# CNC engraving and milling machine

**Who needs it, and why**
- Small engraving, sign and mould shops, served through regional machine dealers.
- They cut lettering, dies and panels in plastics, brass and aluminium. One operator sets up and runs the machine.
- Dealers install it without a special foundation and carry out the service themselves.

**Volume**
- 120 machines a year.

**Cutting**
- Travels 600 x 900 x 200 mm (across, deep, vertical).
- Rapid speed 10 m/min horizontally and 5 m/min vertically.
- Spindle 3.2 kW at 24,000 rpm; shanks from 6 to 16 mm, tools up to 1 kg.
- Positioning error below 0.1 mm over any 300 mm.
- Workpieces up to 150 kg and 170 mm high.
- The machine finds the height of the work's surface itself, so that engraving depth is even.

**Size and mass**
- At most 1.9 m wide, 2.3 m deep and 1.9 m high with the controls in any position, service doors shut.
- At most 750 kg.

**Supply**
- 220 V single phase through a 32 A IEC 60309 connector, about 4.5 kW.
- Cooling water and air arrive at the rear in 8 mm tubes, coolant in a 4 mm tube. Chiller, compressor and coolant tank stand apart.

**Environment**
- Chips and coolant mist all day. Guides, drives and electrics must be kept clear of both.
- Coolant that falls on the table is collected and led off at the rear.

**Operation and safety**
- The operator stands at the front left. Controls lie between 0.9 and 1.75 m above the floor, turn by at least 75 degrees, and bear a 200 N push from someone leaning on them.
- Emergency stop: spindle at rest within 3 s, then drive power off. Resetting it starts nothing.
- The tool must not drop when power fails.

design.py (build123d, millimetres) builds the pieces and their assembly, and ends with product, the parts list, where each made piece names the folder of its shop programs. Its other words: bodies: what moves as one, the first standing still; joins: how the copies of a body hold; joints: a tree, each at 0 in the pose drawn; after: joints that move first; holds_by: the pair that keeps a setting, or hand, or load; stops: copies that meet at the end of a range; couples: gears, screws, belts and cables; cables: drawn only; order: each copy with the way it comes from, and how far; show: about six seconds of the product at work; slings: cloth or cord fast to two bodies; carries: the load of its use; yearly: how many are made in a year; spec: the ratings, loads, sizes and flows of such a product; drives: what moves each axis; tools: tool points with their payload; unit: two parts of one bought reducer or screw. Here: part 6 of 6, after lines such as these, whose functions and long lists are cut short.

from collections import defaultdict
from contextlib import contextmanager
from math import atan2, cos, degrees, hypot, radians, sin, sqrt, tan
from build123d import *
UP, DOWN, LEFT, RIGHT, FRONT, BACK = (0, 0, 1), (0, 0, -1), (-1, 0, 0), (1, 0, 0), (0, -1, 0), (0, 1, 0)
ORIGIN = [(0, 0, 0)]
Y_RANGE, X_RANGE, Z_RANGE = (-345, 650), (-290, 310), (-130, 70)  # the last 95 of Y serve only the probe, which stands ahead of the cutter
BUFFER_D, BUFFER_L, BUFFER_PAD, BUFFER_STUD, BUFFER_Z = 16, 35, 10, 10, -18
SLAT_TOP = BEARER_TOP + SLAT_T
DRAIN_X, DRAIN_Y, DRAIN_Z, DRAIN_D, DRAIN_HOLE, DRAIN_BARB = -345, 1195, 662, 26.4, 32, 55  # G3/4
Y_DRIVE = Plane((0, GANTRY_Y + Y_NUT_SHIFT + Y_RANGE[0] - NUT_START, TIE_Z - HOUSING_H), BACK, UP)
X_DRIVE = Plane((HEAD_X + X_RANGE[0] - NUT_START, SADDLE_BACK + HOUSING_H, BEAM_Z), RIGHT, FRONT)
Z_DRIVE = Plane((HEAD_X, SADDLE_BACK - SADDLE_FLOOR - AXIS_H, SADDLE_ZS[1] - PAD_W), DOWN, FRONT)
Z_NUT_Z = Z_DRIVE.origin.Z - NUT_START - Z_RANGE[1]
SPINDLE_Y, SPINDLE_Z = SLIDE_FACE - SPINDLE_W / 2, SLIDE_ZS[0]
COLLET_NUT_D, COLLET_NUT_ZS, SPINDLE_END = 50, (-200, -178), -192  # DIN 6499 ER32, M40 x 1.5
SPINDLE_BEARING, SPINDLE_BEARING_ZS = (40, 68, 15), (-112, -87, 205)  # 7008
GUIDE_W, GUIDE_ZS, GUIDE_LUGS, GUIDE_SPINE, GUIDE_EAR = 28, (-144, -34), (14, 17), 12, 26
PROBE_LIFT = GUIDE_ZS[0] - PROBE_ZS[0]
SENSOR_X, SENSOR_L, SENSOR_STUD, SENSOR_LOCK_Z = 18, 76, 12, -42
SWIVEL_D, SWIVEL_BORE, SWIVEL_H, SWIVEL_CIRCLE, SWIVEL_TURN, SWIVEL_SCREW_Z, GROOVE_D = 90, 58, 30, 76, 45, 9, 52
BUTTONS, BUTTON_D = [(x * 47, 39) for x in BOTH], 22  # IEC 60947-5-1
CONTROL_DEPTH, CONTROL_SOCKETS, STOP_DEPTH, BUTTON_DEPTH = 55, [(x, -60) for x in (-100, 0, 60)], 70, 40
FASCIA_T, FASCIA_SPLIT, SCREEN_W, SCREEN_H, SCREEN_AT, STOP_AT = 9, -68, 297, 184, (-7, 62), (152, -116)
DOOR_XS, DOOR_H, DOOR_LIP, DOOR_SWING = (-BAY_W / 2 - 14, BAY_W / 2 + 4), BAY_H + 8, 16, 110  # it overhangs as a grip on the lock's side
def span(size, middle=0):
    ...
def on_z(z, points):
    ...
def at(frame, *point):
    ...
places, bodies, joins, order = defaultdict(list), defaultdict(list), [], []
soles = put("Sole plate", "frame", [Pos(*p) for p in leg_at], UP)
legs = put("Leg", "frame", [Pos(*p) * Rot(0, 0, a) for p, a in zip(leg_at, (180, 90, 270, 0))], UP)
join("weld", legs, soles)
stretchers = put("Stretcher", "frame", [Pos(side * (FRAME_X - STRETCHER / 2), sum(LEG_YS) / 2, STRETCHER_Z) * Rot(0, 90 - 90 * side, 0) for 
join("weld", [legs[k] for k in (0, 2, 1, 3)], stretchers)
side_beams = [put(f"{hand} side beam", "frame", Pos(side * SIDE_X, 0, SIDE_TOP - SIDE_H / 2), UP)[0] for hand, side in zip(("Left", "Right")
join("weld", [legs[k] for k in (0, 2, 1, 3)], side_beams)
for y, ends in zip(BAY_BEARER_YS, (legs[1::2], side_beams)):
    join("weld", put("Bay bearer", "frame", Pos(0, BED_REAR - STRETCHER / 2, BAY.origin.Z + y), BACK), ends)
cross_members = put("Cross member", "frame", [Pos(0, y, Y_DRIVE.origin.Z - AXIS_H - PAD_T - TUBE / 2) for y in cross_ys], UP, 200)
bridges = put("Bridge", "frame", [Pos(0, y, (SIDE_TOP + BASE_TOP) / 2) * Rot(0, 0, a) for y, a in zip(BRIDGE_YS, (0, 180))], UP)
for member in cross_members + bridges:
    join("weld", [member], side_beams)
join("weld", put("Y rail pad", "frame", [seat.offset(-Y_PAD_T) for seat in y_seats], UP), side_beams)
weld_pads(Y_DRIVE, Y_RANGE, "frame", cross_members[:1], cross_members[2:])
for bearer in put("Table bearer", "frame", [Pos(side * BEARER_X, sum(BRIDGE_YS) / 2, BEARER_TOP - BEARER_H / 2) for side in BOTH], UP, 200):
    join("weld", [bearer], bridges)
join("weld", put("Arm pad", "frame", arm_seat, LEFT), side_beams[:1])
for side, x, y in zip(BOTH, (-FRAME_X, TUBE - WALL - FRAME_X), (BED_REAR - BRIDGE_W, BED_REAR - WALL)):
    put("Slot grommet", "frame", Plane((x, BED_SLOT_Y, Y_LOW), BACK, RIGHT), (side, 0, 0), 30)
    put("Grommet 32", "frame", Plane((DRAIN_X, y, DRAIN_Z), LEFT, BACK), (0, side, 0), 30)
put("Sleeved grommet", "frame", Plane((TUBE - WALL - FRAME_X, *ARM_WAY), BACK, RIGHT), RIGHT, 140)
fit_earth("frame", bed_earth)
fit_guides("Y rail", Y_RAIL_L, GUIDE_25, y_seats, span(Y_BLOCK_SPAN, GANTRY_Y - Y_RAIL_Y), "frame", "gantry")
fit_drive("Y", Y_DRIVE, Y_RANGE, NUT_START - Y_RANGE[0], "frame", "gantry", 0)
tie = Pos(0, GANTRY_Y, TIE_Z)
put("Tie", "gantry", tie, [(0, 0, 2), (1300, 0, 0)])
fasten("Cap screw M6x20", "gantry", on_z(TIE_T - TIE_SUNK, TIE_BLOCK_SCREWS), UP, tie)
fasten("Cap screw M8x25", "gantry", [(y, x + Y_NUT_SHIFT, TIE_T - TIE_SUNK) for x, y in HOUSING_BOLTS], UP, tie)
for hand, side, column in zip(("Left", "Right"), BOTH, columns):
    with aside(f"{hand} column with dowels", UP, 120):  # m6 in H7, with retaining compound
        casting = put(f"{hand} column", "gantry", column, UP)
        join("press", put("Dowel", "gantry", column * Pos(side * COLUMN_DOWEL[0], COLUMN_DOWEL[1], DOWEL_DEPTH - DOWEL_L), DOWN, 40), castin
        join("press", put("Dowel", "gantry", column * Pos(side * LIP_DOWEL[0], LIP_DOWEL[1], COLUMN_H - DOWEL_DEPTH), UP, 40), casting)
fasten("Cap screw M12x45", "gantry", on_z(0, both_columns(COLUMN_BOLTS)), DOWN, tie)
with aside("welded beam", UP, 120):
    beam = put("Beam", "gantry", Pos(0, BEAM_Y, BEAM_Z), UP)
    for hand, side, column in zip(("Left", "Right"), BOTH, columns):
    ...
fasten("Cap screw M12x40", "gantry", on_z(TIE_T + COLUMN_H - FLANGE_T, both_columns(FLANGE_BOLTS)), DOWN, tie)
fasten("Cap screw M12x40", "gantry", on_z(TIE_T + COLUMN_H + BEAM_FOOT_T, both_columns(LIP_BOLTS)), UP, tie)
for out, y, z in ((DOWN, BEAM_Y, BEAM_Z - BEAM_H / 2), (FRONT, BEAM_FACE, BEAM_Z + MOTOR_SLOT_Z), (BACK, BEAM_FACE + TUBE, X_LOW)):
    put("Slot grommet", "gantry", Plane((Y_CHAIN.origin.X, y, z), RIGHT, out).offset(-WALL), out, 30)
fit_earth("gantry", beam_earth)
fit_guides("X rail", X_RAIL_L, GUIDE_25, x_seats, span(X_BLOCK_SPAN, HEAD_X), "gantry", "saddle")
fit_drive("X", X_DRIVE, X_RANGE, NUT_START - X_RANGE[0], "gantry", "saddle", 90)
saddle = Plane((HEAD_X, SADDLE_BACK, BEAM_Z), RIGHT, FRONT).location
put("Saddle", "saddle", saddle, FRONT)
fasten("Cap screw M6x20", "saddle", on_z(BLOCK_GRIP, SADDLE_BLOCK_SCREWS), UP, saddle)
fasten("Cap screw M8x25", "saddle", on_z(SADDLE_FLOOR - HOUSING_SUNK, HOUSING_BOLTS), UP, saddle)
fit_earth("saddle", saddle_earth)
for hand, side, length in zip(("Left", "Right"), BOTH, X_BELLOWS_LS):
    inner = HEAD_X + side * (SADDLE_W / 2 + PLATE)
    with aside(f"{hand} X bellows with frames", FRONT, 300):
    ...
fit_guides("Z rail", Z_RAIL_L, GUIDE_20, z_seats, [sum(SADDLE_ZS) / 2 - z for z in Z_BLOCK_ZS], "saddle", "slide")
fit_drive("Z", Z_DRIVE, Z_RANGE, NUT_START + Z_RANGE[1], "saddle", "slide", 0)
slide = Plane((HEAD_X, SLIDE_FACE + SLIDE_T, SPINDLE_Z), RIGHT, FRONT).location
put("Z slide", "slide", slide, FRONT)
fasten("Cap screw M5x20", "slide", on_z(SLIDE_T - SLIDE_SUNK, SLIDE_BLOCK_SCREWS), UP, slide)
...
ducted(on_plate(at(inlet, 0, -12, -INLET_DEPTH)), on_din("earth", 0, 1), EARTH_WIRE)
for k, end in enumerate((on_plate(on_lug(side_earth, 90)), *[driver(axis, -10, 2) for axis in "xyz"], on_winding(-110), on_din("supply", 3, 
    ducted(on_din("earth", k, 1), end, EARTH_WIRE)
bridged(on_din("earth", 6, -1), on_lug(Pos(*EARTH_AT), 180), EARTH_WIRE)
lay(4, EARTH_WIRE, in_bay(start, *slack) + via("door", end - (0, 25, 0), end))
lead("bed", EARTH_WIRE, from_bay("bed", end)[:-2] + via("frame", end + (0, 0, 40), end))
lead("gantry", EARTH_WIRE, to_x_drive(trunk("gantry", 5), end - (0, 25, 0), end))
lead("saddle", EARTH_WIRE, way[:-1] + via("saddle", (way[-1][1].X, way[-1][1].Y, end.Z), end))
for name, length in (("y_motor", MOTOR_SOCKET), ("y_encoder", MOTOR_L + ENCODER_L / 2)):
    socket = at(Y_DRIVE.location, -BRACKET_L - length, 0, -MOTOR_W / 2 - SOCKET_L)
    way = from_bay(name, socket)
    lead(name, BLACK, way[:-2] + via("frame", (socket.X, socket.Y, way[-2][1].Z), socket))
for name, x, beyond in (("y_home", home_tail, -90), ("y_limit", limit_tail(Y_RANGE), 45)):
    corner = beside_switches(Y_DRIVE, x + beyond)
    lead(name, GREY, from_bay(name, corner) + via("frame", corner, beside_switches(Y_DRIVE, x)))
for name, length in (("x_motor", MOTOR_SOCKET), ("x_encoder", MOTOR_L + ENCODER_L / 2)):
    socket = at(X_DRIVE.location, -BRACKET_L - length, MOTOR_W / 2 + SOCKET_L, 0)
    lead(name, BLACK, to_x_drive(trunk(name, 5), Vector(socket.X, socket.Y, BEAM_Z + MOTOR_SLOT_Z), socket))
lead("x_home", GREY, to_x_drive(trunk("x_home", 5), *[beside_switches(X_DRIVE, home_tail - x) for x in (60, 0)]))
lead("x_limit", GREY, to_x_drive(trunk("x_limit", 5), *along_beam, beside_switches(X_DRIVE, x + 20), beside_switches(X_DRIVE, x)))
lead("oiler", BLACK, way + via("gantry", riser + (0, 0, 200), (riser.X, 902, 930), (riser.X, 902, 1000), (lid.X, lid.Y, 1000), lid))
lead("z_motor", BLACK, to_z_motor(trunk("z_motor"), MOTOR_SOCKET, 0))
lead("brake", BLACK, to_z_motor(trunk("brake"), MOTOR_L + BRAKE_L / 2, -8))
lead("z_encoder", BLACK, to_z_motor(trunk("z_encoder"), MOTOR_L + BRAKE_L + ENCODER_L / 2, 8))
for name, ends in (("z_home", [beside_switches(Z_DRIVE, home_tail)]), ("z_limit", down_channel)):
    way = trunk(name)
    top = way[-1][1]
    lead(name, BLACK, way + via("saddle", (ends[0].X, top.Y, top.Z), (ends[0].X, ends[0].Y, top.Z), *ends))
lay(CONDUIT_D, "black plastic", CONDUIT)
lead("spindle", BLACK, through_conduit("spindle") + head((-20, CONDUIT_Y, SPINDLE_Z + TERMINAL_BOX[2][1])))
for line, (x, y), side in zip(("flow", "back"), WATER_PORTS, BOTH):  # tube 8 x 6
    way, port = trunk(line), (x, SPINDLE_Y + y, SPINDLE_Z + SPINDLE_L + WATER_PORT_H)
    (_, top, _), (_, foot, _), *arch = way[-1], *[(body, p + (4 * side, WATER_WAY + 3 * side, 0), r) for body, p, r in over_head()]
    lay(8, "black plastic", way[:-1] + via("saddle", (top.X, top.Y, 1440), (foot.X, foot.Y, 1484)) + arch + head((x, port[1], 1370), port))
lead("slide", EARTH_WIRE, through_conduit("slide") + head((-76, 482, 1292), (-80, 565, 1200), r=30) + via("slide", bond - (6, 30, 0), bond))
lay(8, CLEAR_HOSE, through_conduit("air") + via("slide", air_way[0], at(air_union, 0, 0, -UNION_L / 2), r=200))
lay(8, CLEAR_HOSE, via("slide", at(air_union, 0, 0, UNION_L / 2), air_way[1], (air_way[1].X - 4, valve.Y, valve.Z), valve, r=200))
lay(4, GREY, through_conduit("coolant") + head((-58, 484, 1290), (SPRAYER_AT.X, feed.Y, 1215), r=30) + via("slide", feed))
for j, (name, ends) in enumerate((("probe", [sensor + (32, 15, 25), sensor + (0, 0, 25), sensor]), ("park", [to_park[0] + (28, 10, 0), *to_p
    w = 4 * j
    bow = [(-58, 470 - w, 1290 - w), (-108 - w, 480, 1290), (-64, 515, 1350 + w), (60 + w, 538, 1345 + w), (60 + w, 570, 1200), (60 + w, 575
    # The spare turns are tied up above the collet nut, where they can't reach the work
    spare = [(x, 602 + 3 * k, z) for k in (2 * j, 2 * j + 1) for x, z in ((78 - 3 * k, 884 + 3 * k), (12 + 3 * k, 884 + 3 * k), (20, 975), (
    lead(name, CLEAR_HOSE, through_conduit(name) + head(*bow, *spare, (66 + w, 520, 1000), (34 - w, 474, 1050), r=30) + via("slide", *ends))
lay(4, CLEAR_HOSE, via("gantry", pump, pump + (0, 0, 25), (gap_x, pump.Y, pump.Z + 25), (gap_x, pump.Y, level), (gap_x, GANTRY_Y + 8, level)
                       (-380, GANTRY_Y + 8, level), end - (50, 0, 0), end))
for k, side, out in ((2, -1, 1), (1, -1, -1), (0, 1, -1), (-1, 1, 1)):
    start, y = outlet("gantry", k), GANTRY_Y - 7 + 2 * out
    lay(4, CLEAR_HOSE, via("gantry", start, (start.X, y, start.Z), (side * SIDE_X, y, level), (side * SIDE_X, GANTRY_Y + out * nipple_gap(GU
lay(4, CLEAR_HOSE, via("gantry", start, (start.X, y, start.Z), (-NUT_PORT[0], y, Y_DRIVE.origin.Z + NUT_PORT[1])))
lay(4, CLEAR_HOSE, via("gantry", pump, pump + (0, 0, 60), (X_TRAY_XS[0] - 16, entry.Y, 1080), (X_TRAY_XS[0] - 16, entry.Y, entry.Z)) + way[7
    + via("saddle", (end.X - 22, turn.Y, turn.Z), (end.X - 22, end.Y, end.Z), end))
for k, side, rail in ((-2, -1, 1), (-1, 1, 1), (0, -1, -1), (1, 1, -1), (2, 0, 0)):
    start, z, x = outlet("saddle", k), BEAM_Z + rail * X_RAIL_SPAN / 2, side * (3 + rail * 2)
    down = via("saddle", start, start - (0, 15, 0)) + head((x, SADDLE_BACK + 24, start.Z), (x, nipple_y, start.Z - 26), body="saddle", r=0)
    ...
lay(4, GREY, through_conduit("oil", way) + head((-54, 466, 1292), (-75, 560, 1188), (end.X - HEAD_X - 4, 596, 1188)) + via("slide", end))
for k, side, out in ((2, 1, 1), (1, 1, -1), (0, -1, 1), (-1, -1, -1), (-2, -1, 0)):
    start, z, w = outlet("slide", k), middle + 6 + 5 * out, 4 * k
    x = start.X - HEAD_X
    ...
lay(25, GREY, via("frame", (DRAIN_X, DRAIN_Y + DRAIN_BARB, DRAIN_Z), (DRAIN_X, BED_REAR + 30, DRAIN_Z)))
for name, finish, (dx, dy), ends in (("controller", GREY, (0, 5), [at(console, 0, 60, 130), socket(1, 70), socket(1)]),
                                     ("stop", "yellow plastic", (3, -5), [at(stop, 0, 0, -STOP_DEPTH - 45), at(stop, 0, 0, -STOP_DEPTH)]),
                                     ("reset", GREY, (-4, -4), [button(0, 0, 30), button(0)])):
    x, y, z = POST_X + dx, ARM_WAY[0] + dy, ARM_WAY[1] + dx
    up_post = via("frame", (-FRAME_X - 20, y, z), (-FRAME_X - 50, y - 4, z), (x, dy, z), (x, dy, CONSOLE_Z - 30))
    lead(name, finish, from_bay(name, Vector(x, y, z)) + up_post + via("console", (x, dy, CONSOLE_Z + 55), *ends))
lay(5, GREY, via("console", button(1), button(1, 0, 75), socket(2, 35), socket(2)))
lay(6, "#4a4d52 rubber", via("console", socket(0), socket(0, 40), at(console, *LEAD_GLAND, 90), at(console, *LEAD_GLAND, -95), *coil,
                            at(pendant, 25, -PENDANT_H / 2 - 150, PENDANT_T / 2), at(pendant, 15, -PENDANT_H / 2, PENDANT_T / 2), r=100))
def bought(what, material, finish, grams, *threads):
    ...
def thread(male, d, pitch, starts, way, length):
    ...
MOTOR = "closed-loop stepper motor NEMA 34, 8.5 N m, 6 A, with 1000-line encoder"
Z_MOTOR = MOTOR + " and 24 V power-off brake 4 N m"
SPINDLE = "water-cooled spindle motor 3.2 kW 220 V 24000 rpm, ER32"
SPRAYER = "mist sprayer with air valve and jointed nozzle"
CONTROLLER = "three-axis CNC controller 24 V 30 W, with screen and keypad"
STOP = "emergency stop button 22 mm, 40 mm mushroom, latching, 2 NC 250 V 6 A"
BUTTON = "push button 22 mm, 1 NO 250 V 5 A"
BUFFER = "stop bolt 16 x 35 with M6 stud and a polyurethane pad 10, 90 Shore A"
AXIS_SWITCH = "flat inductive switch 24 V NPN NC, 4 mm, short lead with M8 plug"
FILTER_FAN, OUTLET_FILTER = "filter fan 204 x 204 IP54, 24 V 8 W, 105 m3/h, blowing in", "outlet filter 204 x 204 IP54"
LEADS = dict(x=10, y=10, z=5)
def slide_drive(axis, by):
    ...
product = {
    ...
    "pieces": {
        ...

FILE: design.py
        "Buffer": bought(BUFFER, "steel", "zinc steel", 40, thread(True, 6, 1, ORIGIN, DOWN, BUFFER_STUD)),
        "Buffer pad": bought(BUFFER, "TPU", BLACK, 2),
        "Motor": bought(MOTOR, "steel", "black paint", 2650),
        "Motor rotor": bought(MOTOR, "steel", "steel", 1150),
        "Encoder": bought(MOTOR, "aluminium", "black paint", 200),
        "Z motor": bought(Z_MOTOR, "steel", "black paint", 2650),
        "Z motor rotor": bought(Z_MOTOR, "steel", "steel", 1150),
        "Z brake": bought(Z_MOTOR, "steel", "black paint", 850),
        "Z brake plug": bought(Z_MOTOR, "steel", "zinc steel", 1),
        "Z encoder": bought(Z_MOTOR, "aluminium", "black paint", 200),
        "Home switch": bought(AXIS_SWITCH, "ABS", "black plastic", 25),
        "Limit switch": bought(AXIS_SWITCH, "ABS", "black plastic", 25),
        "Spindle body": bought(SPINDLE, "aluminium", "#d3d6da paint", 2200),
        "Spindle stator": bought(SPINDLE, "steel", "copper", 2900),
        "Spindle nose": bought(SPINDLE, "stainless steel 304", "stainless steel", 2900),
        "Spindle cap": bought(SPINDLE, "stainless steel 304", "steel", 900),
        "Spindle bearing": bought(SPINDLE, "steel", "steel", 190),
        "Spindle spacer": bought(SPINDLE, "steel", "steel", 55),
        "Spindle rotor": bought(SPINDLE, "steel", "blackened steel", 3600, thread(True, SPINDLE_BEARING[0], 1.5, [(0, 0, SPINDLE_END)], UP, 18)),
        "Terminal box": bought(SPINDLE, "PA6-GF30", "black plastic", 90),
        "Rating plate": bought(SPINDLE, "aluminium", "dark grey paint", 4),
        "Spindle plug": bought(SPINDLE, "steel", "blackened steel", 0.4),
        "Collet": bought("spring collet ER32, 6 mm", "spring steel", "steel", 165),
        "Collet nut": bought("collet nut ER32 UM, M40 x 1.5", "steel", "blackened steel", 135, thread(False, SPINDLE_BEARING[0], 1.5, [(0, 0, COLLET_NUT_ZS[1])], DOWN, 16)),
        "Cutter": bought("HSS engraving bit 6 x 50, 30 degrees", "steel", "steel", 9),
        "Probe sensor": bought("proximity sensor 24 V NPN, side sensing, M8 stud, with plug", "brass", "nickel", 45, thread(True, 8, 1.25, ORIGIN, DOWN, SENSOR_STUD)),
        "Park sensor": bought("inductive sensor 24 V NPN, smooth barrel 4 x 25, 1.5 mm, short lead with M8 plug", "stainless steel 303", "stainless steel", 3),
        "Sprayer": bought(SPRAYER, "brass", "brass", 160),
        "Valve lever": bought(SPRAYER, "ABS", "#d9404a plastic", 4),
        "Valve collet": bought(SPRAYER, "acetal (POM)", "#3a56c8 plastic", 1),
        "Jointed hose": bought(SPRAYER, "acetal (POM)", "#3a36b8 plastic", 32),
        "Nozzle tip": bought(SPRAYER, "brass", "brass", 35),
        "Oil manifold": bought("five-way oil metering manifold", "brass", "brass", 110),
        "Oiler": bought("automatic oiler 1 L, 24 V 10 W", "PC", "#c9b27a plastic", 1500),
        "Left X bellows": bought("pleated way cover 330 x 100, top leaf 140, opens to 950", "fabric", "black fabric", 650),
        "Right X bellows": bought("pleated way cover 330 x 100, top leaf 140, opens to 950", "fabric", "black fabric", 650),
        "Front Y bellows": bought("pleated way cover 98 x 70, opens to 1240", "fabric", "black fabric", 270),
        "Rear Y bellows": bought("pleated way cover 98 x 70, opens to 1080", "fabric", "black fabric", 250),
        "Y drag chain": bought("drag chain 25 x 57 R75, 20 links", "PA6-GF30", "black plastic", 790),
        "X drag chain": bought("drag chain 25 x 57 R75, 16 links", "PA6-GF30", "black plastic", 630),
        "Chain bracket": bought("end bracket for drag chain 25 x 57", "steel", "zinc steel", 24),
        "Controller": bought(CONTROLLER, "PC-ABS V0", "#1e2024 plastic", 3800, thread(False, BUTTON_D, 1, on_z(FASCIA_T, [STOP_AT]), DOWN, 20)),
        "Screen": bought(CONTROLLER, "PC", "#0a0b0d plastic", 400),
        **{f"{colour} key": bought(CONTROLLER, "ABS", f"{shade} plastic", 1)
           for colour, shade in dict(White="#d5d5d8", Blue="#2f94d6", Green="#1f9d62", Red="#a01c28").items()},
        "Stop switch": bought(STOP, "PA6 V0", "#d8a520 plastic", 55, thread(True, BUTTON_D, 1, ORIGIN, DOWN, 20)),
        "Stop button": bought(STOP, "PA6 V0", "#d3303f plastic", 15),
        "Push switch": bought(BUTTON, "brass", "chrome", 40, thread(True, BUTTON_D, 1, ORIGIN, DOWN, BUTTON_DEPTH)),
        "Push button": bought(BUTTON, "PC", "#12b56e plastic", 3),
        "Switch nut": bought("panel nut M22 x 1", "brass", "nickel", 10, thread(False, BUTTON_D, 1, ORIGIN, UP, 5)),
        "Handwheel": bought("handwheel pendant 5 V, 100 pulses, with magnet back", "ABS", "black plastic", 420),
        "Inverter": bought("spindle inverter 220 V 4 kW 17 A", "PC-ABS V0", "dark grey plastic", 2600),
        "Motor driver": bought("closed-loop stepper driver 70 V AC 8 A", "aluminium", "black paint", 600),
        "Transformer": bought("toroidal transformer 220 V to 60 V 630 VA with thermal cut-out, on its foot", "steel", "#b89a5a plastic", 5200),
        "Breaker": bought("earth-leakage circuit breaker 2-pole 230 V 32 A 30 mA", "PA6 V0", "white plastic", 320),
        "Fuse holder": bought("DIN fuse holder with two fuses 10 x 38, 2 A gG and 4 A aM", "PA6 V0", "white plastic", 130),
        "Driver fuse holder": bought("DIN fuse holder with three fuses 10 x 38, 8 A gG", "PA6 V0", "white plastic", 195),
        "Contactor": bought("contactor 230 V 32 A, 24 V DC coil with suppressor, 1 NC mirror contact", "PA6 V0", "light grey plastic", 480),
        "Safety relay": bought("two-channel safety relay 24 V 4 W, monitored reset, 2 NO instant and 2 NO off-delayed 3 s", "PA6 V0", "#e0c020 plastic", 370),
        "Braking resistor": bought("braking resistor 40 ohm in aluminium case, 6 kJ a stop, with thermal cut-out", "aluminium", "aluminium", 220),
        "Control supply": bought("DIN power supply 24 V 5 A", "aluminium", "aluminium", 600),
        "Terminal block": bought("DIN terminal block set, 20 double-deck terminals 5.2, 40 ways", "PA6 V0", "grey plastic", 300),
        "Earth terminals": bought("DIN earth terminal set, 8 terminals 6.2, 16 clamps", "PA6 V0", EARTH_WIRE, 170),
        "DIN rail": bought("DIN rail 35 x 7.5, 400 long", "steel", "zinc steel", 145),
        "Terminal rail": bought("DIN rail 35 x 7.5, 220 long", "steel", "zinc steel", 80),
        "Wire duct": bought("slotted wire duct 40 x 40, 420 long", "PVC", "#6f7fc0 plastic", 95),
        "Cable duct": bought("slotted wire duct 60 x 80, 420 long", "PVC", "#6f7fc0 plastic", 180),
        "Earth lug": bought("earth ring terminal M5", "copper", "tin", 2),
        "Toothed washer": bought("toothed lock washer DIN 6798 A, M5", "spring steel", "zinc steel", 0.3),
        "Fan": bought(FILTER_FAN, "PBT-GF30 V0", "black plastic", 260),
        "Fan grille": bought(FILTER_FAN, "PC-ABS V0", "light grey plastic", 190),
        "Fan mat": bought(FILTER_FAN, "felt", "white fabric", 10),
        "Outlet grille": bought(OUTLET_FILTER, "PC-ABS V0", "light grey plastic", 190),
        "Outlet mat": bought(OUTLET_FILTER, "felt", "white fabric", 10),
    },
    "bodies": dict(bodies),
    "joins": joins,  # screws in tapped metal, but for the earth screws and the clamp lever, also have medium thread lock
    "joints": [
        {"name": "y", "type": "slide", "on": "frame", "moves": "gantry", "at": tie.position, "axis": BACK, "range": Y_RANGE},
        {"name": "x", "type": "slide", "on": "gantry", "moves": "saddle", "at": saddle.position, "axis": RIGHT, "range": X_RANGE},
        {"name": "z", "type": "slide", "on": "saddle", "moves": "slide", "at": at(slide, 0, Z_NUT_Z - SPINDLE_Z, 0), "axis": UP, "range": Z_RANGE,
         "after": {"probe": PROBE_LIFT}},  # outside its probing cycle the controller feeds only while the park sensor sees the foot
        {"name": "spindle", "type": "hinge", "on": "slide", "moves": "spindle", "at": spindle.position, "axis": DOWN},
        *[{"name": f"{axis} screw", "type": "hinge", "on": body, "moves": f"{axis} screw", "at": drive.origin, "axis": drive.x_dir}
          for axis, body, drive in (("y", "frame", Y_DRIVE), ("x", "gantry", X_DRIVE), ("z", "saddle", Z_DRIVE))],
        {"name": "probe", "type": "slide", "on": "slide", "moves": "probe", "at": at(probe, 0, 0, GUIDE_ZS[1]), "axis": UP, "range": [0, PROBE_LIFT],
         "holds_by": "load"},  # the work lifts it; pushed right up by hand, it hangs on two magnets
        {"name": "console", "type": "hinge", "on": "frame", "moves": "console", "at": console.position, "axis": UP, "range": span(2 * SWIVEL_TURN),
         "holds_by": [*clamp_lever, *post_head]},  # the lever is slackened by hand to swivel
        {"name": "door", "type": "hinge", "on": "frame", "moves": "door", "at": hinges[0].position, "axis": UP, "range": [0, DOOR_SWING],
         "after": {"door lock": 90}, "holds_by": "hand"},
        {"name": "door lock", "type": "hinge", "on": "door", "moves": "lock", "at": lock.position, "axis": BACK, "range": [0, 90],
         "holds_by": ["Door lock-1", "Lock insert-1"]},
        {"name": "stop", "type": "slide", "on": "console", "moves": "stop button", "at": stop.position, "axis": -Plane(stop).z_dir, "range": [0, 5],
         "holds_by": ["Stop switch-1", "Stop button-1"]},  # the strokes of the green buttons and the keys are left out
        {"name": "main switch", "type": "hinge", "on": "frame", "moves": "main switch knob", "at": isolator.position, "axis": RIGHT, "range": [0, 90],
         "holds_by": ["Main switch-1", "Main switch knob-1"]},  # on at 0
        {"name": "air valve", "type": "hinge", "on": "slide", "moves": "valve lever", "at": valve_lever.position, "axis": UP, "range": [0, 90],
         "holds_by": ["Sprayer-1", "Valve lever-1"]},  # open at 0
    ],
    "stops": [
        {"joint": "probe", "at": 0, "between": ["Probe collar-1", "Probe guide-1"]},
        {"joint": "probe", "at": PROBE_LIFT, "between": ["Probe foot-1", "Probe guide-1"]},
        *[{"joint": "console", "at": end, "between": ["Swivel ring-1", "Stop pin-1"]} for end in span(2 * SWIVEL_TURN)],
    ],
    "couples": [{"follows": f"{axis} screw", "drive": axis, "ratio": hand * 360 / LEADS[axis], "unit": True,
                 "between": [f"{axis.upper()} ball screw-1", f"{axis.upper()} ball nut-1"]} for axis, hand in (("y", -1), ("x", -1), ("z", 1))],
    "drives": [
        slide_drive("y", ["Motor-1", "Motor rotor-1"]),
        slide_drive("x", ["Motor-2", "Motor rotor-2"]),
        slide_drive("z", ["Z motor-1", "Z motor rotor-1"]),
        {"joint": "spindle", "by": ["Spindle stator-1", "Spindle rotor-1"], "rated": 1.27, "peak": 1.9, "speed": 24000 * 6},
    ],
    "tools": [{"on": "Cutter-1", "at": tool_point.position, "payload_kg": 1}],
    "slings": [[f"{hand} X bellows-1", "gantry", "saddle"] for hand in ("Left", "Right")]
              + [[f"{end} Y bellows-{k}", "frame", "gantry"] for end in ("Front", "Rear") for k in (1, 2)],

    # Supply rails
    #   220 V AC 28 A, 4 mm2: inlet, main switch, earth-leakage breaker, then two contactors in series and, through a 2 A fuse, the 24 V supply.
    #   220 V AC behind the contactors: spindle inverter (24 A) and, through a 4 A fuse and its thermal cut-out, the transformer (3 A).
    #   60 V AC 10.5 A (69 V idle on mains 10 % high): through an 8 A fuse each to the three 70 V drivers (8 A peak, for 6 A motors).
    #   24 V DC 5 A (3.5 A drawn): board, controller, sensors, safety relay, contactor coils, brake (0.6 A), oiler (0.4 A) and fan.
    #   Earth, 4 mm2: inlet to the earth terminals, and from there a wire each to bay, door, plate, bed, beam, saddle, Z slide, inverter, drivers,
    #   the 60 V winding and the 24 V supply's minus. The console carries 24 V only.
    # Loads and inputs
    #   Y motor and encoder: Y driver, screened 5 x 1 mm2 with an earth core, and 6 x 0.25 mm2, inside the base. Y home and limit switch: board inputs.
    #   X motor and encoder: X driver, the same cables through the Y chain. X home and limit switch: board inputs. Oiler: board output.
    #   Z motor and encoder: Z driver, through both chains. Z home and limit switch: board inputs. Brake: board output, 2 x 0.5 mm2.
    #   Either switch of an axis, or a broken lead, halts its steps.
    #   Spindle: inverter with braking resistor, screened 4 x 1.5 mm2 (13 A) through both chains and the conduit.
    #   Probe sensor and park sensor: board inputs, the same way. Spindle and feeds wait for the park sensor, and halt if it loses the foot.
    #   Controller: 32-core cable through post and arm to the terminal block, and on to drivers, inverter and board. Handwheel: coiled lead.
    #   Stop button: both contacts, by a cable of their own, to the safety relay. Its instant contacts give the inverter its fast stop (2 s),
    #   close the Z brake and, through the board, open the controller's stop input, which ends the program and takes back spindle run.
    #   Its delayed contacts drop both contactors 3 s later. The left green button resets it through their mirror contacts and starts nothing:
    #   the axes must be homed, and the right green button starts the cycle.
    # Fluids end at the four rear unions and the drain hose; chiller (5 L/min at 3 bar), compressor and coolant tank stand apart
    "cables": cables,
    "order": order,
    "show": [
        {"move": {"y": -220, "x": -230, "z": 60}, "seconds": 1.1},
        {"move": {"z": -78}, "seconds": 0.5},
        {"move": {"z": -95, "probe": 17}, "seconds": 0.3},
        {"move": {"probe": PROBE_LIFT}, "seconds": 0.4},
        {"move": {"z": -125, "spindle": 1440}, "seconds": 0.3},
        {"move": {"x": 260, "spindle": 3600}, "seconds": 1, "steady": True},
        {"move": {"y": 300, "spindle": 6120}, "seconds": 1.2, "steady": True},
        {"move": {"x": 0, "y": 0, "spindle": 7920}, "seconds": 0.9, "steady": True},
        {"move": {"z": 0, "spindle": 8640}, "seconds": 0.5},
    ],
    "carries": [{"on": strips + over_seams, "newtons": 1500}],
    "spec": {"grams": 624000, "volts": 220, "watts": 4500,
             "flows": [{"of": "water", "bar": 0, "in": [DRAIN_X, DRAIN_Y, SLAT_TOP - 3], "out": [DRAIN_X, DRAIN_Y + DRAIN_BARB - 3, DRAIN_Z], "bore": 12}]},
}
